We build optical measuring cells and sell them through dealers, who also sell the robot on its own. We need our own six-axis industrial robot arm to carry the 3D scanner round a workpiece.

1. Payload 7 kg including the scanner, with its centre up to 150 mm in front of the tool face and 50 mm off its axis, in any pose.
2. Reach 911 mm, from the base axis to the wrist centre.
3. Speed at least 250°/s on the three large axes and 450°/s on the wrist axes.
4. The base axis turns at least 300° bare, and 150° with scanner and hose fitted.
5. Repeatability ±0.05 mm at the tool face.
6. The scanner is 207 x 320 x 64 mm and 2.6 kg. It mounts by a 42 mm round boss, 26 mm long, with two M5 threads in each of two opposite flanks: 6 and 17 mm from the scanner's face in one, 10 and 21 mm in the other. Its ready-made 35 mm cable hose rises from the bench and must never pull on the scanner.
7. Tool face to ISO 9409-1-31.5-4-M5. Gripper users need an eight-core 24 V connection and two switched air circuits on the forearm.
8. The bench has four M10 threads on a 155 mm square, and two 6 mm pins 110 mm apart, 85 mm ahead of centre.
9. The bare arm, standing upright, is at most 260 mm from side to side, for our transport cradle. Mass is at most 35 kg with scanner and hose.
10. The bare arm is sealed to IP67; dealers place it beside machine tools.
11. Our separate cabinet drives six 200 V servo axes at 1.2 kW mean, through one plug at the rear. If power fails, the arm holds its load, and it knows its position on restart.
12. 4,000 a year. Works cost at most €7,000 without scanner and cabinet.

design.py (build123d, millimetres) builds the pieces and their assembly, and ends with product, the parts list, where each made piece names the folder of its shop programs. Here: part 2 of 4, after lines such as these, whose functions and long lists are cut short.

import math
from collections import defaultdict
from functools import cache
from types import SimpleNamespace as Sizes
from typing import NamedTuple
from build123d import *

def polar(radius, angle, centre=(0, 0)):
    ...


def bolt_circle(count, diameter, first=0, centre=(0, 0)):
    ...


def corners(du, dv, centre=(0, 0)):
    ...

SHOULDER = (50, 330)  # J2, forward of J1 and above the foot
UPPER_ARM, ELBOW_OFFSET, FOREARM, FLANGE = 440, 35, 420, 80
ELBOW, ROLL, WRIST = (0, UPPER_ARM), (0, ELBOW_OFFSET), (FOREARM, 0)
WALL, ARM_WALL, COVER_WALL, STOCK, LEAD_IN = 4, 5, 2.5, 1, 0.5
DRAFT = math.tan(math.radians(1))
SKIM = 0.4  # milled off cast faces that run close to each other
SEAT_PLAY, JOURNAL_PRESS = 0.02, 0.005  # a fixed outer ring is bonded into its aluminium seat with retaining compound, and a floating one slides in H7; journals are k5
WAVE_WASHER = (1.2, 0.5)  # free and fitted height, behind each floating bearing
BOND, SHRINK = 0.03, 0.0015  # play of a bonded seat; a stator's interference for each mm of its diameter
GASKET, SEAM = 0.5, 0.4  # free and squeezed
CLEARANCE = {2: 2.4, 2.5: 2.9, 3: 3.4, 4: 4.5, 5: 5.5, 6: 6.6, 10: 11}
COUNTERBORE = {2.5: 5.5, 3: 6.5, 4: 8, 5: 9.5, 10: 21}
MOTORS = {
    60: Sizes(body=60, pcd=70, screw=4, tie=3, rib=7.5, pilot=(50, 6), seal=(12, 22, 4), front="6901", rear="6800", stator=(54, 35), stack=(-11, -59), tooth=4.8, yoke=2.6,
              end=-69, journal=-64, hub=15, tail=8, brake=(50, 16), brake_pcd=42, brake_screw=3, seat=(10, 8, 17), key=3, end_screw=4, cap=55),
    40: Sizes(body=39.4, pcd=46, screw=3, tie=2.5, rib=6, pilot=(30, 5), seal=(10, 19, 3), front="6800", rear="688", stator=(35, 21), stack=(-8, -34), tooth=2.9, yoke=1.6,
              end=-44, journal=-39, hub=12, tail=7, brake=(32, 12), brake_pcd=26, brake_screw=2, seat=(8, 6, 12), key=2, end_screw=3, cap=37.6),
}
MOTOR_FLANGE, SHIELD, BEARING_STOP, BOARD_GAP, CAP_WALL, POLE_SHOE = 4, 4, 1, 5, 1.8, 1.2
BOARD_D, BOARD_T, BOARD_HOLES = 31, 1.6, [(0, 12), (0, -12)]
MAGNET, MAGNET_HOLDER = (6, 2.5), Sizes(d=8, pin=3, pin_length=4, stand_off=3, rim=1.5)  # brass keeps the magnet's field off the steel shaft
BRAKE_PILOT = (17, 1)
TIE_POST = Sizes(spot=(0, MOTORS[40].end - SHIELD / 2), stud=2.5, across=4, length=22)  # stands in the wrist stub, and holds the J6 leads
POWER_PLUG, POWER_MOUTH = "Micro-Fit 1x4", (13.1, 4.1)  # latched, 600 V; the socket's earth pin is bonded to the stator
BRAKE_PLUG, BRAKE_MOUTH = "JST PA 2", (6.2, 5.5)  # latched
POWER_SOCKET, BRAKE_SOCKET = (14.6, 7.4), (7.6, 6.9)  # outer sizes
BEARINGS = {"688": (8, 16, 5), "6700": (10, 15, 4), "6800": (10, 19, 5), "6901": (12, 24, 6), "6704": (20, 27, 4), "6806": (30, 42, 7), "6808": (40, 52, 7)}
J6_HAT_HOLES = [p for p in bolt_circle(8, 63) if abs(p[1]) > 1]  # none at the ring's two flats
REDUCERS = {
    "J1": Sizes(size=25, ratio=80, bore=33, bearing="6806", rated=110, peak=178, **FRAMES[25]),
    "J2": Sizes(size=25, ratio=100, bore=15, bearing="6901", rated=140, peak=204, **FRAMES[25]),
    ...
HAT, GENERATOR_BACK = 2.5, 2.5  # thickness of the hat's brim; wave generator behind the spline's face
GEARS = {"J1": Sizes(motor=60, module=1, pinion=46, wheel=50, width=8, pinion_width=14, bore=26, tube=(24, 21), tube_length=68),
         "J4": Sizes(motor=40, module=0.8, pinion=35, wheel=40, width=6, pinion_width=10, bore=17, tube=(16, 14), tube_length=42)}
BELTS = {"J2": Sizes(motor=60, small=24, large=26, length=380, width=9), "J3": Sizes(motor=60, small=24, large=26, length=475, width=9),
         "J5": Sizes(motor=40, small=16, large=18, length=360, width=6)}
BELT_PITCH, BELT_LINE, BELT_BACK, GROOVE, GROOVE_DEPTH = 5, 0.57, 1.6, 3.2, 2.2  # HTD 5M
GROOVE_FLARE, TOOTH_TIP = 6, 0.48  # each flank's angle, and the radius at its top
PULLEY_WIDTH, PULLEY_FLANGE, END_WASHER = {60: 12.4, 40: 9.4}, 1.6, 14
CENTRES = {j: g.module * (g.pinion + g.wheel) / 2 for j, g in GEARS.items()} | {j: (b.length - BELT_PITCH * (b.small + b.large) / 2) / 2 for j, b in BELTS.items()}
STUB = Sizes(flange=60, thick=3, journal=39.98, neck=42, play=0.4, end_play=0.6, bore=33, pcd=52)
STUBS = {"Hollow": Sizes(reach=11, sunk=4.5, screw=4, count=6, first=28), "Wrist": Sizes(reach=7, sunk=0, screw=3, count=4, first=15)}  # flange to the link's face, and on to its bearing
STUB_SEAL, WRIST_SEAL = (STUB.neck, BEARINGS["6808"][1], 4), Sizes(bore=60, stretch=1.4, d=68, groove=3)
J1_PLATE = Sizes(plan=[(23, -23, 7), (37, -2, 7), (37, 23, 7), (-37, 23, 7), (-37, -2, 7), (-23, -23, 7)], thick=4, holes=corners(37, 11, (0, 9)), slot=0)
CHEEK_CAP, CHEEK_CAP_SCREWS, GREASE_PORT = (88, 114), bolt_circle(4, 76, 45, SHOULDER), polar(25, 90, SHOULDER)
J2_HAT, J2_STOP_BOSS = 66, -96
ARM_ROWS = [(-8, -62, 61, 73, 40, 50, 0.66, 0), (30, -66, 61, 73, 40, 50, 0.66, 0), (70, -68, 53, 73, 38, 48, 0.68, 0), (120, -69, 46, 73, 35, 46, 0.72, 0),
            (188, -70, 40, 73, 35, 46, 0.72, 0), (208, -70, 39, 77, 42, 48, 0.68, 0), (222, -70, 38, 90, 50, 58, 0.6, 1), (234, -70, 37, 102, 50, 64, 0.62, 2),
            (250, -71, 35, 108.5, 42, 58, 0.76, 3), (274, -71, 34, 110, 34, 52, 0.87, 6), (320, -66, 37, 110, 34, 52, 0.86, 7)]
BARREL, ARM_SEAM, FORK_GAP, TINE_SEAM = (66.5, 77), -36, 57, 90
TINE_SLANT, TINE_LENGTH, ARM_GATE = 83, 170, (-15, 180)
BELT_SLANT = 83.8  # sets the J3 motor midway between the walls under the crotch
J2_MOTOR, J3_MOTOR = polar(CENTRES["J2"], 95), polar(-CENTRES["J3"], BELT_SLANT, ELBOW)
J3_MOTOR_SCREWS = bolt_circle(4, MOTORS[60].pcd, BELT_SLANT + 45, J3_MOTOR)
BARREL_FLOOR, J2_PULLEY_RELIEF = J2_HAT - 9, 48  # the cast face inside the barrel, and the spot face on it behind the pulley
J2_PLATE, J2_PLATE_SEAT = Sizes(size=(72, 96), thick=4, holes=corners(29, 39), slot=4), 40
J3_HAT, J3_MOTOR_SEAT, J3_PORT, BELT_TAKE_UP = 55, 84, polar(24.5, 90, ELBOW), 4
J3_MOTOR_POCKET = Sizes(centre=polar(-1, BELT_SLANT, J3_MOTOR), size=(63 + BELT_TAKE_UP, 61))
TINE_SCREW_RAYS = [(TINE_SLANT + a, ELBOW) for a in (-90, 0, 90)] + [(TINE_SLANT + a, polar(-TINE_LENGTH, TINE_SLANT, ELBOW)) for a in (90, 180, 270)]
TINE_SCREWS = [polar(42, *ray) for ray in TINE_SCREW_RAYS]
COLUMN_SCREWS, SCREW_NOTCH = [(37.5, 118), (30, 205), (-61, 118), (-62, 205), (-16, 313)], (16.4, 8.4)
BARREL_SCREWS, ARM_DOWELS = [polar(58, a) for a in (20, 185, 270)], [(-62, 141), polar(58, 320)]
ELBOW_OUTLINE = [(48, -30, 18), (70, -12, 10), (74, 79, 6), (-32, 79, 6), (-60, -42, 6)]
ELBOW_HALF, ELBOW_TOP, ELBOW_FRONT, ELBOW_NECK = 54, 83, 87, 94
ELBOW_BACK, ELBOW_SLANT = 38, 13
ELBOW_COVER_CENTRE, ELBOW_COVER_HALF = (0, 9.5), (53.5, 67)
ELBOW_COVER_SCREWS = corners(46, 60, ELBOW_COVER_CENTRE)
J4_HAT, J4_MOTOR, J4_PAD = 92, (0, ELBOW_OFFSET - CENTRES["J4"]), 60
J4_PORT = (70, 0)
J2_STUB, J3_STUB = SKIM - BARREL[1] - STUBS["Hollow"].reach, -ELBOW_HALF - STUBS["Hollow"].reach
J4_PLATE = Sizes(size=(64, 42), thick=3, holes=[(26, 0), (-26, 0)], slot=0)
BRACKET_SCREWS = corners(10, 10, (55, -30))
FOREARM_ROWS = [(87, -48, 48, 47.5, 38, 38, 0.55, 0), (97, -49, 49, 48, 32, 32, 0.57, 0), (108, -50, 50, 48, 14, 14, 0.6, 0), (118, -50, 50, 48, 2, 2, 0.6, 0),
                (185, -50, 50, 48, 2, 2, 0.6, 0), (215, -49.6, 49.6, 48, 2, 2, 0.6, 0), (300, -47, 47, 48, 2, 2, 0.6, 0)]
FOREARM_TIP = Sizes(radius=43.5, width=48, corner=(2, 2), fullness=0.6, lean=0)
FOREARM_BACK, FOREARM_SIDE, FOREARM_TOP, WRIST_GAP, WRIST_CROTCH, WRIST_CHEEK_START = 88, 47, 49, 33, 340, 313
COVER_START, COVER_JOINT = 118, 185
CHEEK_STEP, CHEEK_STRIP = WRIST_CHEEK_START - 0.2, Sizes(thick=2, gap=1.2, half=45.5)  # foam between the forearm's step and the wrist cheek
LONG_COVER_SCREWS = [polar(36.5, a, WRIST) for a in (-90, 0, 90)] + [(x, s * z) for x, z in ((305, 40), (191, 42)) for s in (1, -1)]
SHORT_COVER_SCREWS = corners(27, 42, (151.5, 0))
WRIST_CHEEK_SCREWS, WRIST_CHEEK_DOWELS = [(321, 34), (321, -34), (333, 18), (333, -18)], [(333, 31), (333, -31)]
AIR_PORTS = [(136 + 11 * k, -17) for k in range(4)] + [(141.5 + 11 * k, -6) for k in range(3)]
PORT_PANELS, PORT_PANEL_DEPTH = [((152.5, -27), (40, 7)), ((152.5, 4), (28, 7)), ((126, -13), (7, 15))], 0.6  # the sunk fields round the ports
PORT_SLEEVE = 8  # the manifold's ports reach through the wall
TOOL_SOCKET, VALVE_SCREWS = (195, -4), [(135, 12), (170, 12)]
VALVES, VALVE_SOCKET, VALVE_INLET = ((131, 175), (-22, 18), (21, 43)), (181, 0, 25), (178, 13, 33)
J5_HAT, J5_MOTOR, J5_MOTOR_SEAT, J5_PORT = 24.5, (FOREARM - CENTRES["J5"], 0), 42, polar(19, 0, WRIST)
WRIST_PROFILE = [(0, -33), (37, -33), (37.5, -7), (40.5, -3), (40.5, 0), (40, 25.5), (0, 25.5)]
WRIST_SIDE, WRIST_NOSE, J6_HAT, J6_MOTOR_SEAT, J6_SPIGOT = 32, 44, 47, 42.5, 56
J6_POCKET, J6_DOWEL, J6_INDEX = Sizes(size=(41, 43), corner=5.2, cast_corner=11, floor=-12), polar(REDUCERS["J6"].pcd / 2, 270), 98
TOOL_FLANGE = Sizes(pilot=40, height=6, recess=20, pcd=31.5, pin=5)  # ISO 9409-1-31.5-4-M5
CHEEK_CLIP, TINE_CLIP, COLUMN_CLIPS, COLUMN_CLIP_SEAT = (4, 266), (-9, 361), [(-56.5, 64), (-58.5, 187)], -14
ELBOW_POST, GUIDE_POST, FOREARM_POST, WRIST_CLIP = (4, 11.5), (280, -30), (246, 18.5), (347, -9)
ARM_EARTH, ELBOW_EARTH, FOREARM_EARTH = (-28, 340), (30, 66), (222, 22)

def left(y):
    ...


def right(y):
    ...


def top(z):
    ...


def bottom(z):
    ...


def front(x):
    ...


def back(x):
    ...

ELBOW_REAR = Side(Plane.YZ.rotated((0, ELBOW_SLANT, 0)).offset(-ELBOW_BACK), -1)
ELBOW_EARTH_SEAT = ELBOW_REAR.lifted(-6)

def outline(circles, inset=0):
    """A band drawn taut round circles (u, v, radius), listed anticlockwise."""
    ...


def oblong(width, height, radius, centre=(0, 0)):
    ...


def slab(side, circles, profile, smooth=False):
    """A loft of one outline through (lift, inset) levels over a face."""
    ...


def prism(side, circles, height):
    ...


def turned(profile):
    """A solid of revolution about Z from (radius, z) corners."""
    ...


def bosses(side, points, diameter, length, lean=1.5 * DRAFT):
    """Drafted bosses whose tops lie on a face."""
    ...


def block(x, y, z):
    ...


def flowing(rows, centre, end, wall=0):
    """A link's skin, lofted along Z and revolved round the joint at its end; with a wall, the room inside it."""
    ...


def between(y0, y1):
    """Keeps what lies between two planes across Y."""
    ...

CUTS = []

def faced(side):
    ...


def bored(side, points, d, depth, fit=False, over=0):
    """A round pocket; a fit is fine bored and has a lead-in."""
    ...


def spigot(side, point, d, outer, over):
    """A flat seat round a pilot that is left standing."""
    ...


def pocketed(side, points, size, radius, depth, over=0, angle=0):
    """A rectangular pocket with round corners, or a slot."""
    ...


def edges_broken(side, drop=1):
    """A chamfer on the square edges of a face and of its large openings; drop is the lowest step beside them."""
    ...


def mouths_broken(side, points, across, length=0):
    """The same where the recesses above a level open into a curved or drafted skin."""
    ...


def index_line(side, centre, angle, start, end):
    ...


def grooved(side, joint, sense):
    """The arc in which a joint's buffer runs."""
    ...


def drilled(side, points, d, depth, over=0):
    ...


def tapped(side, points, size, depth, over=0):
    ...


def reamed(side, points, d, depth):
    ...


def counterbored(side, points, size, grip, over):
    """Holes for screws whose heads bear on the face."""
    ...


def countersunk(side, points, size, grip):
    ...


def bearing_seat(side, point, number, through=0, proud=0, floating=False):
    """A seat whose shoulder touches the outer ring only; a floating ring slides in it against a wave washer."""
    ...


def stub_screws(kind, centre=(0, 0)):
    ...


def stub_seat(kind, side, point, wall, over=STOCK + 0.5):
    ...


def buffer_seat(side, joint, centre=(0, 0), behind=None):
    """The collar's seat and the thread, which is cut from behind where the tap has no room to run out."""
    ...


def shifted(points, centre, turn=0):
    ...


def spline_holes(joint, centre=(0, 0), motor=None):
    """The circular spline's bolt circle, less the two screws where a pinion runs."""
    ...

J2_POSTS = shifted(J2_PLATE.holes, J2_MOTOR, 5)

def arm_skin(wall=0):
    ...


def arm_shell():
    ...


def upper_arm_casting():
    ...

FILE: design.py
@cache
def make_upper_arm():
    j2, j3, motor = REDUCERS["J2"], REDUCERS["J3"], MOTORS[60]
    seat, heads = J3_HAT + j3.length, J3_HAT + j3.ring + 4
    with BuildPart() as part:
        add(upper_arm_casting())
        faced(right(ARM_SEAM))
        tapped(right(ARM_SEAM), COLUMN_SCREWS + BARREL_SCREWS, 4, 11)
        reamed(right(ARM_SEAM), ARM_DOWELS, 6, 9)
        bored(right(J2_PLATE_SEAT), J2_POSTS, 13, 0, over=STOCK + 0.5)
        tapped(right(J2_PLATE_SEAT), J2_POSTS, 4, 9.5)
        tapped(right(COLUMN_CLIP_SEAT), COLUMN_CLIPS, 4, 8.5)
        bored(right(BARREL_FLOOR + STOCK), [(0, 0)], J2_PULLEY_RELIEF, 0, over=2 * STOCK)
        pocketed(right(J3_MOTOR_SEAT), [J3_MOTOR_POCKET.centre], J3_MOTOR_POCKET.size, 10.5, 0, over=STOCK + 0.5, angle=BELT_SLANT)
        bored(right(FORK_GAP), [ELBOW], j3.od + 2, heads - FORK_GAP)
        bored(right(heads), [ELBOW], j3.spline, seat - heads, fit=True)
        bearing_seat(right(seat), ELBOW, j3.bearing, through=2.4, floating=True)
        faced(left(TINE_SEAM))
        tapped(left(TINE_SEAM), TINE_SCREWS, 4, 9)
        counterbored(left(TINE_SEAM - 4.2), spline_holes("J3", ELBOW), 4, 3.8, 4.2)
        pocketed(left(TINE_SEAM), [J3_MOTOR], (motor.pilot[0] + BELT_TAKE_UP, motor.pilot[0] + 0.2), motor.pilot[0] / 2 + 0.1, 6.5, angle=BELT_SLANT)
        pocketed(left(TINE_SEAM), J3_MOTOR_SCREWS, (4.5 + BELT_TAKE_UP, 4.5), 2.25, 6.5, angle=BELT_SLANT)
        bored(left(ARM_ROWS[0][3] - 0.2), [ARM_GATE], 18, 0, over=22)  # takes off the sprue
        tapped(left(TINE_SEAM), [J3_PORT], 4, TINE_SEAM - seat + 3)
        bored(left(BARREL[1] - SKIM), [(0, 0)], 2 * BARREL[0] + 2, 0, over=STOCK + SKIM)
        bored(left(BARREL[1] - SKIM), [(0, 0)], j2.od, BARREL[1] - SKIM - J2_HAT, fit=True)
        bearing_seat(left(J2_HAT), (0, 0), j2.bearing, through=3.5)
        tapped(left(J2_HAT), j2.hat_holes, 4, 10.5)
    return part.part


@cache
def arm_half_casting():
    with BuildPart() as part:
        add(arm_shell())
        between(-TINE_SEAM - STOCK, ARM_SEAM + STOCK)
    return part.part


@cache
def make_arm_half():
    end, notches = right(SKIM - BARREL[1]), [(x + math.copysign(4, x), z) for x, z in COLUMN_SCREWS[:4]]
    with BuildPart() as part:
        add(arm_half_casting())
        faced(left(ARM_SEAM))
        reamed(left(ARM_SEAM), ARM_DOWELS, 6.02, 8)
        faced(right(-TINE_SEAM))
        tapped(right(-TINE_SEAM), TINE_SCREWS, 4, 9)
        stub_seat("Hollow", right(J3_STUB), ELBOW, -J3_STUB - FORK_GAP, 8)
        buffer_seat(left(-FORK_GAP), "J3", ELBOW)
        index_line(left(-FORK_GAP), ELBOW, 90, 46, 53)
        tapped(right(-FORK_GAP - 7), [TINE_CLIP], 4, 8.5)
        bored(right(-FORK_GAP - 7), [ARM_EARTH], 13, 0, over=STOCK + 0.5)
        tapped(right(-FORK_GAP - 7), [ARM_EARTH], 4, 8.5)
        bored(end, [(0, 0)], 2 * BARREL[0] + 2, 0, over=STOCK + SKIM)
        bearing_seat(end, (0, 0), "6808", through=4.5, proud=-STUBS["Hollow"].sunk)
        grooved(end, "J2", 1)
        pocketed(right(ARM_SEAM - 16), notches, SCREW_NOTCH, SCREW_NOTCH[1] / 2, 0, over=20)
        drilled(left(ARM_SEAM), COLUMN_SCREWS + BARREL_SCREWS, CLEARANCE[4], 16.5)
        bored(right(ARM_SEAM - 16), COLUMN_SCREWS[4:], COUNTERBORE[4], 0, over=22)
        bored(right(ARM_SEAM - 16), BARREL_SCREWS, COUNTERBORE[4], 0, over=26)
        mouths_broken(right(ARM_SEAM - 16), notches, SCREW_NOTCH[0])
        for side in (right(-TINE_SEAM), end):
            edges_broken(side)
    return part.part


def screw_notches(levels):
    """The recesses in a tine cover's flank, in which the screw heads lie."""
    return [slab(left(TINE_SEAM), [(*screw, 4.4), (*polar(64, *ray), 5)], levels) for screw, ray in zip(TINE_SCREWS, TINE_SCREW_RAYS)]


@cache
def belt_cover_room():
    with BuildPart() as part:
        add(arm_skin(COVER_WALL))
        between(TINE_SEAM - 3, 130)
        add(screw_notches([(-4, -1.4), (24, -2.2)]), mode=Mode.SUBTRACT)
    return part.part


@cache
def belt_cover_casting():
    with BuildPart() as part:
        add(arm_skin())
        between(TINE_SEAM + SEAM - STOCK / 2, 130)
        add(belt_cover_room(), mode=Mode.SUBTRACT)
        add(screw_notches([(3.4, 0), (24, -0.6)]), mode=Mode.SUBTRACT)
    return part.part


def tine_cover(way):
    outer, inner = (left, right)[::way]
    with BuildPart() as part:
        add(belt_cover_casting() if way > 0 else belt_cover_casting().mirror(Plane.XZ))
        faced(inner(way * (TINE_SEAM + SEAM)))
        counterbored(outer(way * (TINE_SEAM + 3)), TINE_SCREWS, 4, 3, 1)
    return part.part


@cache
def make_belt_cover():
    return tine_cover(1)


@cache
def make_cable_cover():
    return tine_cover(-1)


# ================================================================ elbow housing
@cache
def elbow_outside():
    rim = [(ELBOW_HALF - 4, 0.9), (ELBOW_HALF - 1.2, 2.1), (ELBOW_HALF, 5)]
    with BuildPart() as part:
        add(slab(left(0), ELBOW_OUTLINE, [(-y, inset) for y, inset in rim[::-1]] + [(0, 0)] + rim))
        add(bosses(front(ELBOW_FRONT + STOCK), [ROLL], ELBOW_NECK, 14, 0))
        add(bosses(left(J3_HAT + 1), [(0, 0)], 90, 5, 0.05))
        add(ELBOW_REAR.at(lift=STOCK) * block((-200, 200), (-200, 200), (0, 80)), mode=Mode.SUBTRACT)
    return part.part


@cache
def elbow_room():
    with BuildPart() as part:
        add(prism(left(9 - ELBOW_HALF), [(45, -29, 14), (J4_PAD - STOCK - 5, 73, 5), (-60, 73, 5), (-80, -38, 5)], 2 * ELBOW_HALF - 16))
        add([prism(ELBOW_REAR.lifted(-14), oblong(18, 18, 5, (p[0] * 1.07, p[1] + math.copysign(3, p[1]))), 70) for p in ELBOW_COVER_SCREWS], mode=Mode.SUBTRACT)
        add([block((36, 70), (-50, -11), (73, 90)), *bosses(left(13.5 - ELBOW_HALF), [(0, 0)], 92, 6)], mode=Mode.SUBTRACT)
        add(prism(ELBOW_EARTH_SEAT.lifted(-6), [(*ELBOW_EARTH, 5), (ELBOW_EARTH[0], ELBOW_TOP, 6)], 6 + STOCK), mode=Mode.SUBTRACT)
    return part.part


@cache
def elbow_casting():
    with BuildPart() as part:
        add(elbow_outside())
        add(elbow_room(), mode=Mode.SUBTRACT)
    return part.part


J3_HAT_HOLES = [p for p in shifted(REDUCERS["J3"].hat_holes, (0, 0), -ELBOW_SLANT) if math.dist(p, polar(41.5, 180 - ELBOW_SLANT)) > 20]


@cache
def make_elbow_housing():
    j3, j4, gear = REDUCERS["J3"], REDUCERS["J4"], GEARS["J4"]
    seat, heads = J4_HAT - j4.length, J4_HAT - j4.ring - 2.5
    with BuildPart() as part:
        add(elbow_casting())
        spigot(left(J3_HAT), (0, 0), j3.spline - 0.04, 96, 1.5)
        bearing_seat(left(J3_HAT + 1), (0, 0), j3.bearing)
        tapped(left(J3_HAT), J3_HAT_HOLES, 3, 9.2)
        bearing_seat(right(-ELBOW_HALF), (0, 0), "6808", through=2.5, proud=-STUBS["Hollow"].sunk)
        grooved(right(-ELBOW_HALF), "J3", -1)
        index_line(right(-ELBOW_HALF), (0, 0), 90, 48, 60)
        faced(front(ELBOW_FRONT))
        bored(front(ELBOW_FRONT), [ROLL], j4.od + 2, ELBOW_FRONT - heads)
        bored(front(heads), [ROLL], j4.spline, heads - seat, fit=True)
        bored(front(seat), [ROLL], gear.module * gear.wheel + 5, gear.width + 2)
        bearing_seat(front(seat - gear.width - 2), ROLL, j4.bearing, through=3.5, floating=True)
        pocketed(back(J4_PAD), [J4_MOTOR], (J4_PLATE.size[0] + 4, J4_PLATE.size[1] + 4), 10.5, 0, over=STOCK + 0.5)
        bored(back(J4_PAD), [J4_MOTOR], MOTORS[40].pilot[0], seat + 0.5 - J4_PAD, fit=True)
        counterbored(back(seat - 10), spline_holes("J4", ROLL, J4_MOTOR), 3, 10, 6)
        tapped(back(J4_PAD), shifted(J4_PLATE.holes, J4_MOTOR), 4, 9)
        bored(ELBOW_EARTH_SEAT, [ELBOW_EARTH], 11, 0, over=STOCK + 0.5)
        tapped(ELBOW_EARTH_SEAT, [ELBOW_EARTH], 4, 7.5)
        index_line(front(ELBOW_FRONT), ROLL, 90, 43, 50)
        faced(ELBOW_REAR)
        tapped(ELBOW_REAR, ELBOW_COVER_SCREWS, 4, 9)
        faced(top(ELBOW_TOP))
        tapped(top(ELBOW_TOP), BRACKET_SCREWS, 4, 7.2)
        countersunk(top(ELBOW_TOP), [ELBOW_POST], 4, 5)
        tapped(top(ELBOW_TOP), [J4_PORT], 4, 6)
        drilled(top(ELBOW_TOP), [J4_PORT], 3, 30)
    return part.part


ELBOW_DOME = [(SEAM - STOCK / 2, 0, 6), (4.5, 1, 7), (9, 5, 13), (13.5, 12, 19), (17.5, 21, 21), (20, 32, 16), (21, 43, 8)]  # height, inset, corner radius


def elbow_dome(wall=0):
    levels = [(z - wall * (k / 4 if 0 < k < 4 else 1), inset + wall * (1 - k / 8), max(r - wall, 3)) for k, (z, inset, r) in enumerate(ELBOW_DOME)]
    return Solid.make_loft([Pos(0, 0, z) * outline(oblong(*(2 * (h - inset) for h in ELBOW_COVER_HALF), r)) for z, inset, r in levels])


@cache
def elbow_cover_room():
    with BuildPart() as part:
        add(elbow_dome(COVER_WALL))
        add(bosses(bottom(-4), corners(47, 61), 14, 28), mode=Mode.SUBTRACT)
    return part.part


@cache
def elbow_cover_casting():
    with BuildPart() as part:
        add(elbow_dome())
        add(elbow_cover_room(), mode=Mode.SUBTRACT)
    return part.part


@cache
def make_elbow_cover():
    with BuildPart() as part:
        add(elbow_cover_casting())
        faced(bottom(SEAM))
        counterbored(top(3), corners(46, 60), 4, 3, 16)
    return part.part


# ================================================================ forearm
@cache
def forearm_skin(wall=0):
    return Plane((0, 0, 0), x_dir=(0, 0, 1), z_dir=(1, 0, 0)) * flowing(FOREARM_ROWS, WRIST[::-1], FOREARM_TIP, wall)


@cache
def forearm_outside():
    with BuildPart() as part:
        add(forearm_skin())
        with BuildSketch():
            Polygon((WRIST_CROTCH + 2, WRIST_GAP), (WRIST_CROTCH, -WRIST_GAP - STOCK), (WRIST_CHEEK_START + 1, -WRIST_GAP - STOCK),
                    (WRIST_CHEEK_START, -60), (500, -60), (500, WRIST_GAP), align=None)
        extrude(amount=60, both=True, mode=Mode.SUBTRACT)
    return part.part


@cache
def forearm_room():
    with BuildPart() as part:
        add(prism(left(-60), [(131, -38, 6), (302, -36, 5.5), (302, 36, 5.5), (131, 38, 6)], 60 + J5_MOTOR_SEAT - STOCK))
        add(prism(left(30), [(131, -36, 5), (173, -36, 5), (173, 36, 5), (131, 36, 5)], 30))
        add(prism(left(10 - WRIST_GAP), oblong(40, 78, 5, (WRIST_CROTCH - 24, 0)), 2 * WRIST_GAP - 10))
        add(front(0).at() * turned([(0, J4_HAT + 14), (12, J4_HAT + 14), (16, J4_HAT + 9), (38, J4_HAT + 9), (42, J4_HAT + 14), (42.5, 135), (0, 135)]))
        add(slab(front(J4_HAT + 14.5), oblong(82, 84, 11), [(0, 2), (4, 0), (11, 0)]))
        add([block((COVER_JOINT - 6, COVER_JOINT + 6), (-70, 4 - FOREARM_SIDE), (-60, 60)), block((100, 320), (-70, 70), (VALVES[2][1], 60))], mode=Mode.SUBTRACT)
        for side in (left(62), right(-62)):
            add(bosses(side, SHORT_COVER_SCREWS + LONG_COVER_SCREWS[3:], 12.5, 26, 0), mode=Mode.SUBTRACT)
    return part.part


@cache
def forearm_casting():
    with BuildPart() as part:
        add(forearm_outside())
        add(forearm_room(), mode=Mode.SUBTRACT)
    return part.part


@cache
def make_forearm():
    j4, j5, motor = REDUCERS["J4"], REDUCERS["J5"], MOTORS[40]
    seat, heads, outer = J5_HAT + j5.length, J5_HAT + j5.ring + 2.5, left(FOREARM_SIDE)
    with BuildPart() as part:
        add(forearm_casting())
        faced(right(-FOREARM_SIDE))
        tapped(right(-FOREARM_SIDE), SHORT_COVER_SCREWS + LONG_COVER_SCREWS[3:], 3, 7.5)
        pocketed(right(-WRIST_GAP), [(CHEEK_STEP + 16, 0)], (116, 32), 10.5, 0, over=16, angle=90)
        tapped(right(-WRIST_GAP), WRIST_CHEEK_SCREWS, 4, 11.5)
        reamed(right(-WRIST_GAP), WRIST_CHEEK_DOWELS, 4, 6)
        pocketed(right(J5_MOTOR_SEAT), [J5_MOTOR], (44 + BELT_TAKE_UP, 46), 10.5, 0, over=STOCK + 0.5)
        bored(right(WRIST_GAP), [WRIST], j5.od + 1.6, heads - WRIST_GAP)
        bored(right(heads), [WRIST], j5.spline, seat - heads, fit=True)
        bearing_seat(right(seat), WRIST, j5.bearing, through=3, proud=1, floating=True)
        faced(outer)
        tapped(outer, SHORT_COVER_SCREWS + LONG_COVER_SCREWS[3:], 3, 7.5)
        tapped(outer, LONG_COVER_SCREWS[:3], 3, 10.2)
        tapped(outer, [GUIDE_POST, FOREARM_POST, FOREARM_EARTH, J5_PORT], 4, 7.5)
        bored(right(J5_MOTOR_SEAT - STOCK / 2), [FOREARM_EARTH], 13, 0, over=STOCK)
        countersunk(outer, spline_holes("J5", WRIST), 3, FOREARM_SIDE - seat)
        pocketed(outer, [J5_MOTOR], (motor.pilot[0] + BELT_TAKE_UP, motor.pilot[0] + 0.2), motor.pilot[0] / 2 + 0.1, 5.5)
        pocketed(outer, bolt_circle(4, motor.pcd, 45, J5_MOTOR), (3.4 + BELT_TAKE_UP, 3.4), 1.7, 5.5)
        faced(back(FOREARM_BACK))
        bored(back(FOREARM_BACK), [(0, 0)], j4.od, J4_HAT - FOREARM_BACK, fit=True)
        bearing_seat(back(J4_HAT), (0, 0), j4.bearing, through=2)
        bored(back(J4_HAT + 6), [(0, 0)], GEARS["J4"].tube[0], 8.5, fit=True)
        tapped(back(J4_HAT), j4.hat_holes, 3, 6.5)
        index_line(back(FOREARM_BACK), (0, 0), 90, 43, 50)
        faced(top(FOREARM_TOP))
        for centre, size in PORT_PANELS:
            pocketed(top(FOREARM_TOP), [centre], size, 2.2, PORT_PANEL_DEPTH)
        drilled(top(FOREARM_TOP), AIR_PORTS, PORT_SLEEVE, 7)
        tapped(top(FOREARM_TOP), [TOOL_SOCKET], 16, 10)
        drilled(top(FOREARM_TOP), VALVE_SCREWS, CLEARANCE[3], 7)
        for side in (right(-FOREARM_SIDE), right(-WRIST_GAP), outer, back(FOREARM_BACK)):
            edges_broken(side)
        edges_broken(top(FOREARM_TOP), PORT_PANEL_DEPTH)
    return part.part


def wrist_cheek_outline():
    half, end = 45.8, CHEEK_STEP + CHEEK_STRIP.gap
    return [(*WRIST, FOREARM_TIP.radius - 0.5), (end + 1, half - 1, 1), (end + 1, 1 - half, 1)]


@cache
def wrist_cheek_room():
    with BuildPart() as part:
        add(slab(right(-WRIST_GAP - 6.5), [(*WRIST, 37.5), (290, 36, 5), (290, -36, 5)], [(0, 0), (12, -0.5)]))
        add(bosses(right(-55), LONG_COVER_SCREWS[:3], 7, 18), mode=Mode.SUBTRACT)
    return part.part


@cache
def wrist_cheek_casting():
    with BuildPart() as part:
        add(slab(right(-WRIST_GAP), wrist_cheek_outline(), [(-STOCK / 2, 0), (FOREARM_SIDE - WRIST_GAP + STOCK / 2, 0.3)]))
        add(wrist_cheek_room(), mode=Mode.SUBTRACT)
    return part.part


@cache
def make_wrist_cheek():
    with BuildPart() as part:
        add(wrist_cheek_casting())
        faced(left(-WRIST_GAP))
        faced(right(-FOREARM_SIDE))
        stub_seat("Wrist", right(-WRIST_GAP - 6), WRIST, 6)
        index_line(left(-WRIST_GAP), WRIST, 120, 37, 45)
        reamed(right(-WRIST_GAP - 6.5), WRIST_CHEEK_DOWELS, 4.05, 7.5)
        counterbored(right(-WRIST_GAP - 3), WRIST_CHEEK_SCREWS, 4, 3, 4)
        tapped(right(-FOREARM_SIDE), LONG_COVER_SCREWS[:3], 3, 7.5)
        tapped(right(-WRIST_GAP - 6.5), [WRIST_CLIP], 4, 8)
    return part.part


LONG_COVER = [(*WRIST, 42), (COVER_JOINT + 2.3, 46.5, 2), (COVER_JOINT + 2.3, -46.5, 2)]
LONG_COVER_PANEL = [(*WRIST, 32), (236, 12, 24), (236, -12, 24)]
SHORT_COVER = oblong(COVER_JOINT - COVER_START - 0.6, 97, 2, ((COVER_START + COVER_JOINT) / 2, 0))
COVER_CROWN, PANEL_HEIGHT = (290, 6.5), {"belt": 14, "cable": 9}  # radius and height of the crown

def cover_crown(circles, fall, wall=0):
    """The barrel-shaped back of a forearm cover, which falls toward the wrist by an angle."""
    radius, height = COVER_CROWN
    barrel = Pos(COVER_JOINT, 0, height - wall) * Rot(0, fall, 0) * Pos(-80, 0, -radius) * Rot(0, 90, 0) * Solid.make_cylinder(radius, 170)
    return barrel & slab(top(0), circles, [(SEAM - STOCK / 2 - wall, 0), (8, 0.5)])


@cache
def long_cover_casting(use):
    h = PANEL_HEIGHT[use]
    with BuildPart() as part:
        add(slab(top(0), LONG_COVER, [(SEAM - STOCK / 2, 0), (2.4, 0.2), (3, 1)]))
        add(cover_crown(oblong(84, 92, 2, (COVER_JOINT + 43.5, 0)), 2.6))
        add(slab(top(0), LONG_COVER_PANEL, [(2, 0), (0.55 * h, 3), (0.85 * h, 8), (h, 15)], smooth=True))
        add(slab(top(0), LONG_COVER_PANEL, [(-1, 1.5), (0.55 * h - 1.6, 4.6), (0.85 * h - 1.8, 9), (h - 2, 15)], smooth=True), mode=Mode.SUBTRACT)
    return part.part


@cache
def make_long_cover(use):
    with BuildPart() as part:
        add(long_cover_casting(use))
        faced(bottom(SEAM))
        counterbored(top(2), LONG_COVER_SCREWS, 3, 2, 3)
    return part.part


@cache
def short_cover_casting():
    with BuildPart() as part:
        add(cover_crown(SHORT_COVER, 0))
        add(cover_crown(oblong(52, 70, 6, ((COVER_START + COVER_JOINT) / 2, 0)), 0, COVER_WALL), mode=Mode.SUBTRACT)
    return part.part


@cache
def make_short_cover():
    with BuildPart() as part:
        add(short_cover_casting())
        faced(bottom(SEAM))
        counterbored(top(2), SHORT_COVER_SCREWS, 3, 2, 3)
    return part.part


# ================================================================ wrist
@cache
def wrist_outside():
    with BuildPart() as part:
        add(left(0).at() * Rot(0, 0, 180) * turned(WRIST_PROFILE))
        add(front(0).at() * Rot(0, 0, 180) * turned([(0, 0), (24, 0), (34, 26), (35.3, WRIST_NOSE + STOCK), (0, WRIST_NOSE + STOCK)]))
        add(bosses(right(WRIST_PROFILE[-1][1]), [(0, 0)], 78, 15), mode=Mode.SUBTRACT)
    return part.part


@cache
def wrist_room():
    """The motor's pocket is cast with full corners, through which the thick sides of the nose are fed."""
    with BuildPart() as part:
        add(prism(front(J6_POCKET.floor), oblong(*(across - 2 * STOCK for across in J6_POCKET.size), J6_POCKET.cast_corner), 70))
        add(left(0).at() * turned([(0, -40), (23, -40), (23, -23.5), (31, -23.5), (33.8, -20), (33.8, 3), (33.8, 12), (31, 20), (0, 20)]))
    return part.part


@cache
def wrist_casting():
    with BuildPart() as part:
        add(wrist_outside())
        add(wrist_room(), mode=Mode.SUBTRACT)
    return part.part


@cache
def make_wrist_body():
    j5 = REDUCERS["J5"]
    with BuildPart() as part:
        add(wrist_casting())
        faced(right(-WRIST_SIDE))
        bored(right(-WRIST_SIDE), [(0, 0)], BEARINGS["6808"][1] + SEAT_PLAY, BEARINGS["6808"][2], fit=True)
        spigot(right(WRIST_SEAL.groove - WRIST_SIDE), (0, 0), WRIST_SEAL.bore, WRIST_SEAL.d, WRIST_SEAL.groove)
        index_line(right(-WRIST_SIDE), (0, 0), 120, 35, 41)
        faced(left(WRIST_SIDE))
        bored(left(J5_HAT + 1), [(0, 0)], j5.od + 3.2, 0, over=WRIST_SIDE - J5_HAT)
        spigot(left(J5_HAT), (0, 0), j5.spline - 0.04, j5.od + 3.2, 1)
        bearing_seat(left(J5_HAT + 1), (0, 0), j5.bearing, through=2)
        tapped(left(J5_HAT), j5.hat_holes, 3, 6.5)
        faced(front(WRIST_NOSE))
        bored(front(WRIST_NOSE), [(0, 0)], J6_SPIGOT, 2, fit=True)
        stage = (WRIST_NOSE - J6_POCKET.floor) / 2
        for x in (WRIST_NOSE, WRIST_NOSE - stage):
            pocketed(front(x), [(0, 0)], J6_POCKET.size, J6_POCKET.corner, stage)
        tapped(front(WRIST_NOSE), J6_HAT_HOLES, 3, 8.5)
    return part.part


# ================================================================ turned pieces
def stepped(start, steps, bore=(), edge=LEAD_IN):
    """A turned piece along Z from (diameter, end) steps outside and inside, with every outer corner chamfered."""
    def wall(rows):
        starts = [start] + [z for _, z in rows]
        return [p for (d, z1), z0 in zip(rows, starts) for p in ((d / 2, z0), (d / 2, z1))]
    points, profile = [Vector(p) for p in wall(steps) + wall(bore or [(0, steps[-1][1])])[::-1]], []
    for before, p, after in zip(points[-1:] + points, points, points[1:] + points[:1]):
        size = min(edge, (p - before).length / 3, (after - p).length / 3)
        if p.X > 0 and (p - before).cross(after - p).Z > 0 and size > 0.15:
            profile += [p + (q - p).normalized() * round(size, 1) for q in (before, after)]
        else:
            profile.append(p)
    profile = [(p.X, p.Y) for p in profile]
    CUTS.append(Sizes(kind="turn", profile=profile))
    add(turned(profile))


KEY_DEPTH = {2: 1.2, 3: 1.8}  # DIN 6885


def journal_for(number):
    """Diameter and length of a bearing's journal."""
    bore, _, width = BEARINGS[number]
    return bore + JOURNAL_PRESS, width


def key_seat(diameter, key, middle, length):
    pocketed(front(diameter / 2), [(0, middle)], (length, key), key / 2, KEY_DEPTH[key], angle=90)


def hub_keyway(diameter, key, z0, z1):
    reach = diameter / 2 + key - KEY_DEPTH[key] + 0.2
    CUTS.append(Sizes(kind="keyway", width=key, reach=reach, span=(z0, z1)))
    add(block((0, reach), (-key / 2, key / 2), (z0, z1)), mode=Mode.SUBTRACT)


def gear_teeth(module, teeth, z0, z1):
    """Cuts the gaps of a spur gear: 20 degree involute, a tooth on +X."""
    pitch, backlash = module * teeth / 2, 0.05 * module
    base, root, tip = pitch * math.cos(math.radians(20)), pitch - 1.25 * module, pitch + module + 0.1

    def roll(r):
        angle = math.acos(min(base / r, 1))
        return math.tan(angle) - angle

    def flank(r, way):
        return polar(r, way * math.degrees((math.pi * module / 2 + backlash) / (2 * pitch) - roll(pitch) + roll(r)))

    flanks = [Edge.make_three_point_arc(*[flank(r, way) for r in (root, pitch, tip)]) for way in (1, -1)]
    gap = Face(Wire(flanks + [Edge.make_line(flank(r, 1), flank(r, -1)) for r in (root, tip)]))
    CUTS.append(Sizes(kind="teeth", module=module, teeth=teeth, span=(z0, z1), backlash=backlash))
    tool = Pos(0, 0, z0) * Solid.extrude(gap, (0, 0, z1 - z0))
    add([Rot(0, 0, (k + 0.5) * 360 / teeth) * tool for k in range(teeth)], mode=Mode.SUBTRACT)


# ================================================================ servo motors
def motor_levels(size):
    """Heights of the shield's back, the brake's back, the board's underside and the cap's back."""
    m = MOTORS[size]
    shield = m.end - SHIELD
    board = shield - m.brake[1] - BOARD_GAP - BOARD_T
    return shield, shield - m.brake[1], board, board - 2.4 - CAP_WALL


@cache
def motor_housing_casting(size):
    m = MOTORS[size]
    (pilot, height), od, lean = m.pilot, BEARINGS[m.front][1], 0.6 * DRAFT
    length, floor = -MOTOR_FLANGE - m.end + STOCK / 2, BEARING_STOP - BEARINGS[m.front][2]
    with BuildPart() as part:
        add(slab(top(-MOTOR_FLANGE), oblong(size, size, size / 10), [(0, 0), (MOTOR_FLANGE + STOCK / 2, 0.1)]))
        add(bosses(top(height), [(0, 0)], pilot + 0.8, height))
        add(turned([(0, -MOTOR_FLANGE), (m.body / 2 - 0.1, -MOTOR_FLANGE), (m.body / 2 - 0.1 - lean * length, m.end - STOCK / 2), (0, m.end - STOCK / 2)]))
        rib = slab(top(-MOTOR_FLANGE), [(m.pcd / 2, 0, m.rib / 2), (m.body / 2 - 3, 0, m.rib / 2 + 1)], [(-length, lean * length), (0, 0)])
        add([Rot(0, 0, 45 + 90 * k) * rib for k in range(4)])
        bore = m.stator[0] / 2
        web = [(od / 2 + 3, floor), (od / 2 + 3.5, height - 3.5), (pilot / 2 - 3.5, height - 3.5), (pilot / 2 - 3, -MOTOR_FLANGE)] if pilot - od > 20 else []
        add(turned([(0, height - 2), (od / 2 - 3, height - 2), (od / 2 - 2.8, BEARING_STOP - 0.5), (od / 2 - 0.8, BEARING_STOP - 0.5), (od / 2 - 0.5, floor), *web,
                    (bore - 1.6, -MOTOR_FLANGE), (bore - 1.3, m.stack[0] - 0.5), (bore - 0.3, m.end - 1), (0, m.end - 1)]), mode=Mode.SUBTRACT)
    return part.part


@cache
def make_motor_housing(size):
    m = MOTORS[size]
    ribs = bolt_circle(4, m.pcd, 45)
    with BuildPart() as part:
        add(motor_housing_casting(size))
        faced(bottom(m.end))
        bored(bottom(m.end), [(0, 0)], m.stator[0], m.stack[0] - m.end, fit=True)
        bearing_seat(bottom(BEARING_STOP - BEARINGS[m.front][2]), (0, 0), m.front, through=m.pilot[1])
        pocketed(bottom(m.end), [(m.body / 2 - 1, 0)], (16, POWER_SOCKET[0] + 0.6), 3.5, POWER_SOCKET[1] + 2.4)
        tapped(bottom(m.end), ribs, m.tie, 7.5)
        spigot(top(0), (0, 0), m.pilot[0] - 0.03, 1.4 * size, m.pilot[1] + 0.5)
        bored(top(m.pilot[1]), [(0, 0)], m.seal[1], m.seal[2], fit=True)
        tapped(top(0), ribs, m.screw, 9)
    return part.part


@cache
def motor_shield_casting(size):
    m = MOTORS[size]
    od, r, across = BEARINGS[m.rear][1] / 2, m.stator[0] / 2, round(m.pcd * math.sqrt(0.5) + m.rib + 1)
    low, face = m.end - SHIELD - STOCK / 2, m.end + STOCK / 2
    with BuildPart() as part:
        add(slab(top(low), oblong(across, across, m.rib / 2 + 0.5), [(0, 0), (SHIELD + STOCK, 0.15)]))
        add(turned([(0, m.end), (r + 0.5, m.end), (r + 0.4, m.end + 2), (r - 2, m.end + 2), (r - 2.2, face), (od + 2.5, face), (od + 2.2, m.journal), (0, m.journal)]))
        add(turned([(0, m.end), (od - 0.8, m.end), (od - 0.4, m.journal + 1), (0, m.journal + 1)]), mode=Mode.SUBTRACT)
    return part.part


@cache
def make_motor_shield(size):
    m = MOTORS[size]
    with BuildPart() as part:
        add(motor_shield_casting(size))
        spigot(top(m.end), (0, 0), m.stator[0] - 0.03, 1.4 * size, 2.5)
        bored(top(m.journal), [(0, 0)], BEARINGS[m.rear][1], BEARINGS[m.rear][2] + WAVE_WASHER[1], fit=True)
        drilled(top(m.end - WAVE_WASHER[1]), [(0, 0)], m.tail + 4, SHIELD)
        drilled(top(m.end), bolt_circle(4, m.pcd, 45), CLEARANCE[m.tie], SHIELD + 1)
        faced(bottom(m.end - SHIELD))
        bored(bottom(m.end - SHIELD), [(0, 0)], BRAKE_PILOT[0], BRAKE_PILOT[1] + 0.5, fit=True)
        tapped(bottom(m.end - SHIELD), bolt_circle(3, m.brake_pcd, 60), m.brake_screw, SHIELD + 1.6)
        if size == 40:
            tapped(front(size / 2), [TIE_POST.spot], TIE_POST.stud, 5.5)
    return part.part


@cache
def make_motor_shaft(size):
    m = MOTORS[size]
    (seat, shoulder, end), (journal, width), rear = m.seat, journal_for(m.front), journal_for(m.rear)
    shield, brake = motor_levels(size)[:2]
    with BuildPart() as part:
        stepped(brake + MAGNET_HOLDER.stand_off, [(m.tail, m.journal - rear[1] - 0.5), (rear[0], m.journal), (round(rear[0]) + 2, m.journal + 1.5), (m.hub, m.stack[0]), (m.hub + 2, m.stack[0] + 2),
                        (round(journal) + 2.5, BEARING_STOP - width), (journal, shoulder), (seat - 0.02, end - 0.3)], edge=0.3)
        key_seat(seat, m.key, (shoulder + end) / 2 - 0.1, end - shoulder - 1)
        pocketed(front(m.tail / 2), [(0, (shield + brake) / 2 - 2)], (14, shield - brake + 4), 3.5, 0.5)
        tapped(top(end - 0.3), [(0, 0)], m.end_screw, 8)
        reamed(bottom(brake + MAGNET_HOLDER.stand_off), [(0, 0)], MAGNET_HOLDER.pin, MAGNET_HOLDER.pin_length + 0.5)
    return part.part


@cache
def make_magnet_holder():
    h = MAGNET_HOLDER
    with BuildPart() as part:
        stepped(-h.stand_off - h.pin_length, [(h.pin - BOND, -h.stand_off), (h.d, h.rim)], [(0, 0), (MAGNET[0] + 2 * BOND, h.rim)], 0.3)
    return part.part


@cache
def motor_cap_outside(size):
    m = MOTORS[size]
    shield, _, _, rear = motor_levels(size)
    with BuildPart() as part:
        add(turned([(0, shield), (m.cap / 2, shield), (m.cap / 2 - 0.6, rear), (0, rear)]))
        fillet(part.edges().sort_by(Axis.Z)[0], 3)
        ear = slab(top(shield), [(m.pcd / 2, 0, m.rib / 2 + 0.2), (m.cap / 2 - 5, 0, m.rib)], [(-2, 0.1), (0, 0)])
        add([Rot(0, 0, a) * ear for a in (45, 225)])
    return part.part


def motor_cap_window(size):
    """The way in for the brake and encoder plugs; its edges lean, so that the mould's halves shut on each other without galling."""
    shield, _, board, _ = motor_levels(size)
    return slab(top(0), oblong(12, 12.4, 1, (MOTORS[size].cap / 2 - 5.5, 0)), [(board + 0.5, 0.5), (shield, -1)])


@cache
def make_motor_cap(size):
    m = MOTORS[size]
    shield, _, _, rear = motor_levels(size)
    r = m.cap / 2 - CAP_WALL
    with BuildPart() as part:
        add(motor_cap_outside(size))
        add(turned([(0, shield), (r, shield), (r - 0.55, rear + CAP_WALL + 0.8), (r - 1.3, rear + CAP_WALL), (0, rear + CAP_WALL)]), mode=Mode.SUBTRACT)
        add(motor_cap_window(size), mode=Mode.SUBTRACT)
        add(bosses(top(shield), bolt_circle(2, m.pcd, 45), CLEARANCE[m.tie], 3, 0), mode=Mode.SUBTRACT)
    return part.part


@cache
def make_encoder_board():
    with BuildPart() as part:
        with BuildSketch():
            Circle(BOARD_D / 2)
            with Locations(BOARD_HOLES):
                Circle(1.1, mode=Mode.SUBTRACT)
        extrude(amount=BOARD_T)
    return part.part


def socket_mouths(size):
    """Middles of the power and the brake socket, which both look along +X."""
    m = MOTORS[size]
    return (m.body / 2, 0, m.end + 2.2 + POWER_SOCKET[1] / 2), (m.cap / 2 - 1, 0, motor_levels(size)[1] + 0.2 + BRAKE_SOCKET[1] / 2)


def socket(mouth, across, opening=None, depth=7):
    (x, y, z), (width, height) = mouth, opening or (across[0] - 1.5, across[1] - 1.5)
    add(block((x - depth, x), (y - across[0] / 2, y + across[0] / 2), (z - across[1] / 2, z + across[1] / 2)))
    add(block((x - 6.2, x + 1), (y - width / 2, y + width / 2), (z - height / 2, z + height / 2)), mode=Mode.SUBTRACT)


def stator_slots(size):
    """The room for the copper between twelve teeth of even width."""
    m = MOTORS[size]
    with BuildPart() as slots:
        with BuildSketch(Plane.XY.offset(m.stack[1])):
            Circle(m.stator[0] / 2 - m.yoke)
            Circle(m.stator[1] / 2 + POLE_SHOE, mode=Mode.SUBTRACT)
            with PolarLocations(m.stator[1] / 2, 12):
                Rectangle(m.stator[0] - m.stator[1], m.tooth, mode=Mode.SUBTRACT)
        extrude(amount=m.stack[0] - m.stack[1])
    return slots.solids()


@cache
def make_stator(size):
    m = MOTORS[size]
    with BuildPart() as part:
        stepped(m.stack[1], [(round(m.stator[0] * (1 + SHRINK), 2), m.stack[0])], [(m.stator[1], m.stack[0])], 0.3)
        add(stator_slots(size), mode=Mode.SUBTRACT)
    return part.part


@cache
def make_winding(size):
    m = MOTORS[size]
    inner, outer, head = m.stator[1] / 2 + 1, m.stator[0] / 2 - 2.2, size / 12
    with BuildPart() as part:
        for z, way in zip(m.stack, (1, -1)):
            add(turned([(inner, z), (outer, z), (outer, z + way * (head - 1)), (outer - 1, z + way * head), (inner + 1, z + way * head), (inner, z + way * (head - 1))]))
        add(stator_slots(size))
        socket(socket_mouths(size)[0], POWER_SOCKET, POWER_MOUTH)
    return part.part


@cache
def make_rotor(size):
    m = MOTORS[size]
    r = m.stator[1] / 2 - 0.3
    with BuildPart() as part:
        stepped(m.stack[1], [(2 * r, m.stack[0])], [(m.hub + BOND, m.stack[0])], 0.3)
        add([Rot(0, 0, 22.5 + 45 * k) * block((r - 2, r + 1), (-0.5, 0.5), m.stack[::-1]) for k in range(8)], mode=Mode.SUBTRACT)
    return part.part


def brake_disc_radius(size):
    return MOTORS[size].brake_pcd / 2 - MOTORS[size].brake_screw - 0.5


@cache
def make_brake(size):
    m = MOTORS[size]
    shield, rear = motor_levels(size)[:2]
    r, bore, room, pilot = m.brake[0] / 2, m.tail / 2 + 2.5, brake_disc_radius(size) + 0.5, BRAKE_PILOT[0] / 2 - 0.02
    with BuildPart() as part:
        add(turned([(bore, shield), (r, shield), (r, rear), (bore, rear), (bore, shield - 4.2), (room, shield - 4.2), (room, shield - 1.5), (bore, shield - 1.5)]))
        add(bosses(top(shield), bolt_circle(3, m.brake_pcd, 60), CLEARANCE[m.brake_screw], m.brake[1], 0), mode=Mode.SUBTRACT)
        add(bosses(bottom(rear), BOARD_HOLES, 2, 5, 0), mode=Mode.SUBTRACT)
        add(turned([(bore, shield), (pilot, shield), (pilot, shield + BRAKE_PILOT[1]), (bore, shield + BRAKE_PILOT[1])]))
        socket(socket_mouths(size)[1], BRAKE_SOCKET, BRAKE_MOUTH)
    return part.part


@cache
def make_brake_disc(size):
    m, z = MOTORS[size], motor_levels(size)[0]
    r, hub = brake_disc_radius(size), m.tail / 2 + 2
    with BuildPart() as part:
        add(turned([(0, z - 0.5), (hub, z - 0.5), (hub, z - 1.6), (r, z - 1.6), (r, z - 4.1), (hub, z - 4.1), (hub, z - 8), (0, z - 8)]))
        with BuildSketch(Plane.XY.offset(z)):
            Circle((m.tail + BOND) / 2)
            with Locations((m.tail / 2 + 1.5 + BOND, 0)):
                Rectangle(4, 10, mode=Mode.SUBTRACT)
        extrude(amount=-9, mode=Mode.SUBTRACT)
    return part.part


# ================================================================ reducers
def raceway(r):
    """Height and half diagonal of the crossed rollers' track, and the width of the oil seal."""
    free = math.hypot(*r.hat_holes[0]) - CLEARANCE[r.hat_screw] / 2 - r.spline / 2 - 0.8
    return (r.ring + 0.4) / 2, min(free, (r.ring - 6.4) / 2), free


def generator_span(r):
    return r.length - GENERATOR_BACK - r.teeth[1], r.length - GENERATOR_BACK


def o_ring_bore(r):
    return r.spline + 2


def wrist_flats(joint):
    """The last reducer has two flats, with which it passes between the forearm's tines."""
    if joint == "J6":
        add(block((-WRIST_SIDE, WRIST_SIDE), (-50, 50), (-50, 50)), mode=Mode.INTERSECT)


@cache
def make_flexspline(joint):
    r = REDUCERS[joint]
    cup, brim, seal = r.teeth[0] / 2, r.od / 2 - 0.02, o_ring_bore(r) / 2 + 0.5
    with BuildPart() as part:  # teeth left undrawn
        add(turned([(r.spline / 2, 0), (seal - 0.7, 0), (seal - 0.7, 0.8), (seal + 0.7, 0.8), (seal + 0.7, 0), (brim, 0), (brim, HAT), (r.spline / 2, HAT), (r.spline / 2, 2.1),
                    (cup + 0.4, 2.1), (cup - 0.4, 2.9), (cup - 0.4, generator_span(r)[0]), (cup, generator_span(r)[0]), (cup, r.length - 1.5), (cup - 0.9, r.length - 1.5),
                    (cup - 0.9, 2.7), (cup + 0.2, 1.6), (r.spline / 2, 1.6)]))
        add(bosses(top(HAT), r.hat_holes, CLEARANCE[r.hat_screw], HAT, 0), mode=Mode.SUBTRACT)
        wrist_flats(joint)
    return part.part


@cache
def make_outer_race(joint):
    r = REDUCERS[joint]
    (z, h, seal), inner, outer = raceway(r), r.spline / 2, r.od / 2 - 0.02
    with BuildPart() as part:
        add(turned([(inner + 0.3, HAT), (outer, HAT), (outer, r.ring - 0.3), (outer - 0.3, r.ring), (inner + seal, r.ring), (inner + seal, r.ring - 2.5),
                    (inner + 0.3, r.ring - 2.5), (inner + 0.3, z + h - 0.3), (inner + h, z), (inner + 0.3, z - h + 0.3)]))
        add(bosses(top(r.ring), r.hat_holes, CLEARANCE[r.hat_screw], r.ring, 0), mode=Mode.SUBTRACT)
        wrist_flats(joint)
    return part.part


@cache
def make_rollers(joint):
    r = REDUCERS[joint]
    z, h, _ = raceway(r)
    with BuildPart() as part:  # the full complement as one ring
        add(turned([(r.spline / 2 - h + 0.04, z), (r.spline / 2 + 0.02, z - h + 0.02), (r.spline / 2 + h, z), (r.spline / 2 + 0.02, z + h - 0.02)]))
    return part.part


@cache
def make_circular_spline(joint):
    r = REDUCERS[joint]
    (z, h, _), cup, outer, teeth = raceway(r), r.teeth[0] / 2, r.spline / 2 - 0.02, generator_span(r)[0] - 0.5
    with BuildPart() as part:
        add(turned([(cup + 1.5, 3), (outer, 3), (outer, z - h + 0.02), (r.spline / 2 - h, z), (outer, z + h - 0.02), (outer, r.length - LEAD_IN), (outer - LEAD_IN, r.length),
                    (cup + 0.05, r.length), (cup + 0.05, teeth), (cup + 1.5, teeth)]))
        add(bosses(top(r.length), spline_holes(joint), r.screw, 2 * r.screw + 1, 0), mode=Mode.SUBTRACT)
        if joint == "J6":
            add(bosses(top(r.length), [J6_DOWEL], 3.02, 6, 0), mode=Mode.SUBTRACT)
    return part.part


def generator_key(joint):
    return 3 if REDUCERS[joint].size > 17 else 2


@cache
def make_wave_generator(joint):
    r = REDUCERS[joint]
    (z0, z1), cam, bore = generator_span(r), r.teeth[0] / 2 - 0.95, (r.bore - (0.03 if r.bore > 20 else 0.02) * bool(r.bearing)) / 2
    race = [(cam - 4, z0), (cam - 4, z0 + 1), (cam - 1, z0 + 1), (cam - 1, z0), (cam, z0), (cam, z1), (cam - 1, z1), (cam - 1, z1 - 1), (cam - 4, z1 - 1), (cam - 4, z1)]
    seat = [J6_MOTOR_SEAT - J6_HAT + z for z in MOTORS[40].seat[1:]]
    hub = [(bore, z1), (bore, z0)] if r.bearing else [(7.5, z1), (7.5, seat[1]), (bore, seat[1]), (bore, seat[0]), (10, seat[0]), (10, z0)]
    with BuildPart() as part:  # the cam is drawn round
        add(turned(race + hub))
        hub_keyway(r.bore, generator_key(joint), 0, z1)
    return part.part


# ================================================================ input shafts, gears and pulleys
def bearing_faces(joint):
    """Where the two input bearings face each other, along the reducer's axis."""
    length = REDUCERS[joint].length
    return {"J3": (1, length), "J5": (1, length - 1)}.get(joint, (0, length + (GEARS[joint].width + 2 if joint in GEARS else 0)))


def pulley_seat(joint):
    """The shoulder of the driven pulley along the reducer's axis, and the way in which its seat runs."""
    start = MOTORS[BELTS[joint].motor].seat[1]
    return {"J2": (J2_PLATE_SEAT - J2_PLATE.thick + start + PULLEY_WIDTH[60] - J2_HAT, -1), "J3": (J3_MOTOR_SEAT + start - J3_HAT, 1),
            "J5": (J5_MOTOR_SEAT + start - J5_HAT, 1)}[joint]


def seat_length(size):
    return MOTORS[size].seat[2] - MOTORS[size].seat[1]


def key_length(key):
    return seat_length(60 if key == 3 else 40) - 1


@cache
def make_input_shaft(joint):
    r, size = REDUCERS[joint], BELTS[joint].motor
    (journal, width), (a, b), (shoulder, way), (g0, g1) = journal_for(r.bearing), bearing_faces(joint), pulley_seat(joint), generator_span(r)
    seat, key = MOTORS[size].seat[0], MOTORS[size].key
    end = shoulder + way * (seat_length(size) - 0.3)
    middle = [(journal, a), (r.bore, g0 - 2), (r.bore + 3, g0), (r.bore, b)]
    with BuildPart() as part:
        if way > 0:
            stepped(a - width, middle + [(journal, shoulder), (seat - 0.02, end)], edge=0.3)
        else:
            stepped(end, [(seat - 0.02, shoulder)] + middle + [(journal, b + width)], edge=0.3)
        key_seat(r.bore, key, (g0 + g1) / 2, key_length(key))
        key_seat(seat, key, shoulder + way * (seat_length(size) / 2 - 0.1), key_length(key))
        tapped((top if way > 0 else bottom)(end), [(0, 0)], MOTORS[size].end_screw, 8)
    return part.part


@cache
def make_gear_shaft(joint):
    r, g = REDUCERS[joint], GEARS[joint]
    (journal, width), (a, b), (g0, g1), key = journal_for(r.bearing), bearing_faces(joint), generator_span(r), generator_key(joint)
    with BuildPart() as part:
        stepped(a - width, [(journal, a), (r.bore, g1), (r.bore + 3, r.length + 1), (g.module * (g.wheel + 2), b - 1), (round(journal) + 2.5, b), (journal, b + width)],
                [(g.bore, b + width)], 0.3)
        key_seat(r.bore, key, (g0 + g1) / 2, key_length(key))
        gear_teeth(g.module, g.wheel, r.length + 1, b - 1)
    return part.part


def wheel_bore(size, width):
    return [(MOTORS[size].seat[0], seat_length(size)), (END_WASHER + 1, width)]


@cache
def make_pinion(joint):
    g = GEARS[joint]
    with BuildPart() as part:
        stepped(0, [(g.module * (g.pinion + 2), g.pinion_width)], wheel_bore(g.motor, g.pinion_width), 0.3)
        hub_keyway(MOTORS[g.motor].seat[0], MOTORS[g.motor].key, 0, seat_length(g.motor))
        gear_teeth(g.module, g.pinion, 0, g.pinion_width)
    return part.part


def pulley_radius(teeth):
    return round(teeth * BELT_PITCH / math.tau - BELT_LINE, 2)


def tooth_gap(r):
    """One flank of a gap that opens along +X: the ends of its round root, of its straight part and of its tip radius."""
    root, flare = r - GROOVE_DEPTH + GROOVE / 2, math.radians(GROOVE_FLARE)
    across = GROOVE / 2 + TOOTH_TIP - root * math.sin(flare)
    straight = math.sqrt((r - TOOTH_TIP) ** 2 - across ** 2) - root * math.cos(flare)
    a = polar(GROOVE / 2, 90 + GROOVE_FLARE, (root, 0))
    b = polar(straight, GROOVE_FLARE, a)
    x, y = polar(TOOTH_TIP, 90 + GROOVE_FLARE, b)
    return a, b, polar(r, math.degrees(math.atan2(y, x)))


@cache
def make_pulley(size, teeth, outer_flange):
    """Each pulley of a pair has one flange, on opposite edges of the belt."""
    r, width = pulley_radius(teeth), PULLEY_WIDTH[size]
    steps = [(2 * r, width - PULLEY_FLANGE), (2 * r + 4, width)] if outer_flange else [(2 * r + 4, PULLEY_FLANGE), (2 * r, width)]
    side, flank = bottom(0) if outer_flange else top(width), tooth_gap(r)
    with BuildSketch(Plane.XY.offset(PULLEY_FLANGE - width)) as gap:
        with BuildLine():
            RadiusArc((r - GROOVE_DEPTH, 0), flank[0], GROOVE / 2)
            Line(*flank[:2])
            RadiusArc(*flank[1:], -TOOTH_TIP)
            Polyline(flank[2], (r + 1, flank[2][1]), (r + 1, 0))
            mirror(about=Plane.XZ)
        make_face()
    groove = Solid.extrude(gap.sketch.face(), (0, 0, width))
    with BuildPart() as part:
        stepped(0, steps, wheel_bore(size, width), 0.3)
        hub_keyway(MOTORS[size].seat[0], MOTORS[size].key, 0, seat_length(size))
        CUTS.append(Sizes(kind="belt teeth", side=side, teeth=teeth, flank=flank, tip=TOOTH_TIP, outer=r, width=GROOVE, depth=width - PULLEY_FLANGE, over=0))
        add([side.at() * Rot(0, 0, k * 360 / teeth) * groove for k in range(teeth)], mode=Mode.SUBTRACT)
    return part.part


@cache
def make_belt(joint):
    b = BELTS[joint]
    wheels = [(0, 0, pulley_radius(b.large) + 0.02), (CENTRES[joint], 0, pulley_radius(b.small) + 0.02)]
    with BuildPart() as part:  # teeth left undrawn
        extrude(Face(outline(wheels, -BELT_BACK), [outline(wheels)]), b.width / 2, both=True)
    return part.part


@cache
def make_guard_tube(joint):
    g = GEARS[joint]
    (outer, inner), seat = g.tube, g.tube[0] / 2
    with BuildPart() as part:
        stepped(-seat, [(outer + 0.05, 0), (outer + 3, 1.2), (outer - 0.2, g.tube_length)], [(inner, g.tube_length)])
    return part.part


@cache
def make_stub(kind):
    width, s = BEARINGS["6808"][2], STUBS[kind]
    step = s.reach + s.sunk
    with BuildPart() as part:  # journal g6
        stepped(-step - width, [(STUB.journal, STUB.end_play - step), (STUB.neck, 0), (STUB.flange, STUB.thick)], [(STUB.bore, STUB.thick)], 1)
        drilled(top(STUB.thick), stub_screws(kind), s.screw + 0.6, STUB.thick + 0.5)
    return part.part


@cache
def make_wrist_motor_plate():
    r, m = REDUCERS["J6"], MOTORS[40]
    with BuildPart() as part:
        stepped(J6_MOTOR_SEAT, [(J6_SPIGOT - 0.03, WRIST_NOSE), (r.od, J6_HAT), (r.spline - 0.03, J6_HAT + 1)], [(m.pilot[0], J6_HAT + 1)], 0.3)
        countersunk(top(J6_HAT + 1), bolt_circle(4, m.pcd, 45), 3, J6_HAT + 1 - J6_MOTOR_SEAT)
        drilled(top(J6_HAT), J6_HAT_HOLES, CLEARANCE[3], J6_HAT - WRIST_NOSE + 0.5)
        index_line(top(J6_HAT), (0, 0), J6_INDEX + 180, 32.5, 38)
        faced(front(WRIST_SIDE))
        faced(back(-WRIST_SIDE))
    return part.part


FLANGE_SEAT = J6_HAT + REDUCERS["J6"].length - FLANGE
FLANGE_THREADS, FLANGE_PIN = bolt_circle(4, TOOL_FLANGE.pcd, 45), polar(TOOL_FLANGE.pcd / 2, 90)


@cache
def make_tool_flange():
    f, r = TOOL_FLANGE, REDUCERS["J6"]
    with BuildPart() as part:
        stepped(FLANGE_SEAT - 2, [(r.spline + 4, -f.height), (f.pilot - 0.01, 0)], [(r.spline, FLANGE_SEAT), (0, -6), (f.recess, 0)])
        counterbored(top(-f.height - 3.2), spline_holes("J6"), 3, -FLANGE_SEAT - f.height - 3.2, 3.2)
        tapped(top(0), FLANGE_THREADS, 5, 8.3)
        tapped(top(-f.height), [(0, 0)], 4, 7.5)  # grease port
        reamed(top(0), [FLANGE_PIN], f.pin, 6)
        reamed(top(-f.height), [J6_DOWEL], 3, -FLANGE_SEAT - f.height + 0.5)
        index_line(top(-f.height), (0, 0), J6_INDEX, 26.5, 32)
    return part.part


@cache
def make_cheek_cap():
    with BuildPart() as part:
        stepped(0, [(CHEEK_CAP[0], 4)], edge=1.2)
        counterbored(top(2), [(x - SHOULDER[0], SHOULDER[1] - z) for x, z in CHEEK_CAP_SCREWS], 3, 2, 2)
        drilled(top(4), [(0, SHOULDER[1] - GREASE_PORT[1])], 11, 4.5)
    return part.part


# ================================================================ plates and gaskets
def pierce(points, diameter):
    add(bosses(top(20), points, diameter, 40, 0), mode=Mode.SUBTRACT)


PLATES = {"J1": (J1_PLATE, 60), "J2": (J2_PLATE, 60), "J4": (J4_PLATE, 40)}


@cache
def motor_plate_blank(joint):
    plate, size = PLATES[joint]
    with BuildPart() as part:
        with BuildSketch():
            add(Face(outline(plate.plan if joint == "J1" else oblong(*plate.size, 7))))
            Circle(MOTORS[size].pilot[0] / 2 + 0.15, mode=Mode.SUBTRACT)
            with Locations(plate.holes):
                SlotOverall(4.5 + plate.slot, 4.5, 90, mode=Mode.SUBTRACT) if plate.slot else Circle(2.4, mode=Mode.SUBTRACT)
        extrude(amount=plate.thick)
    return part.part
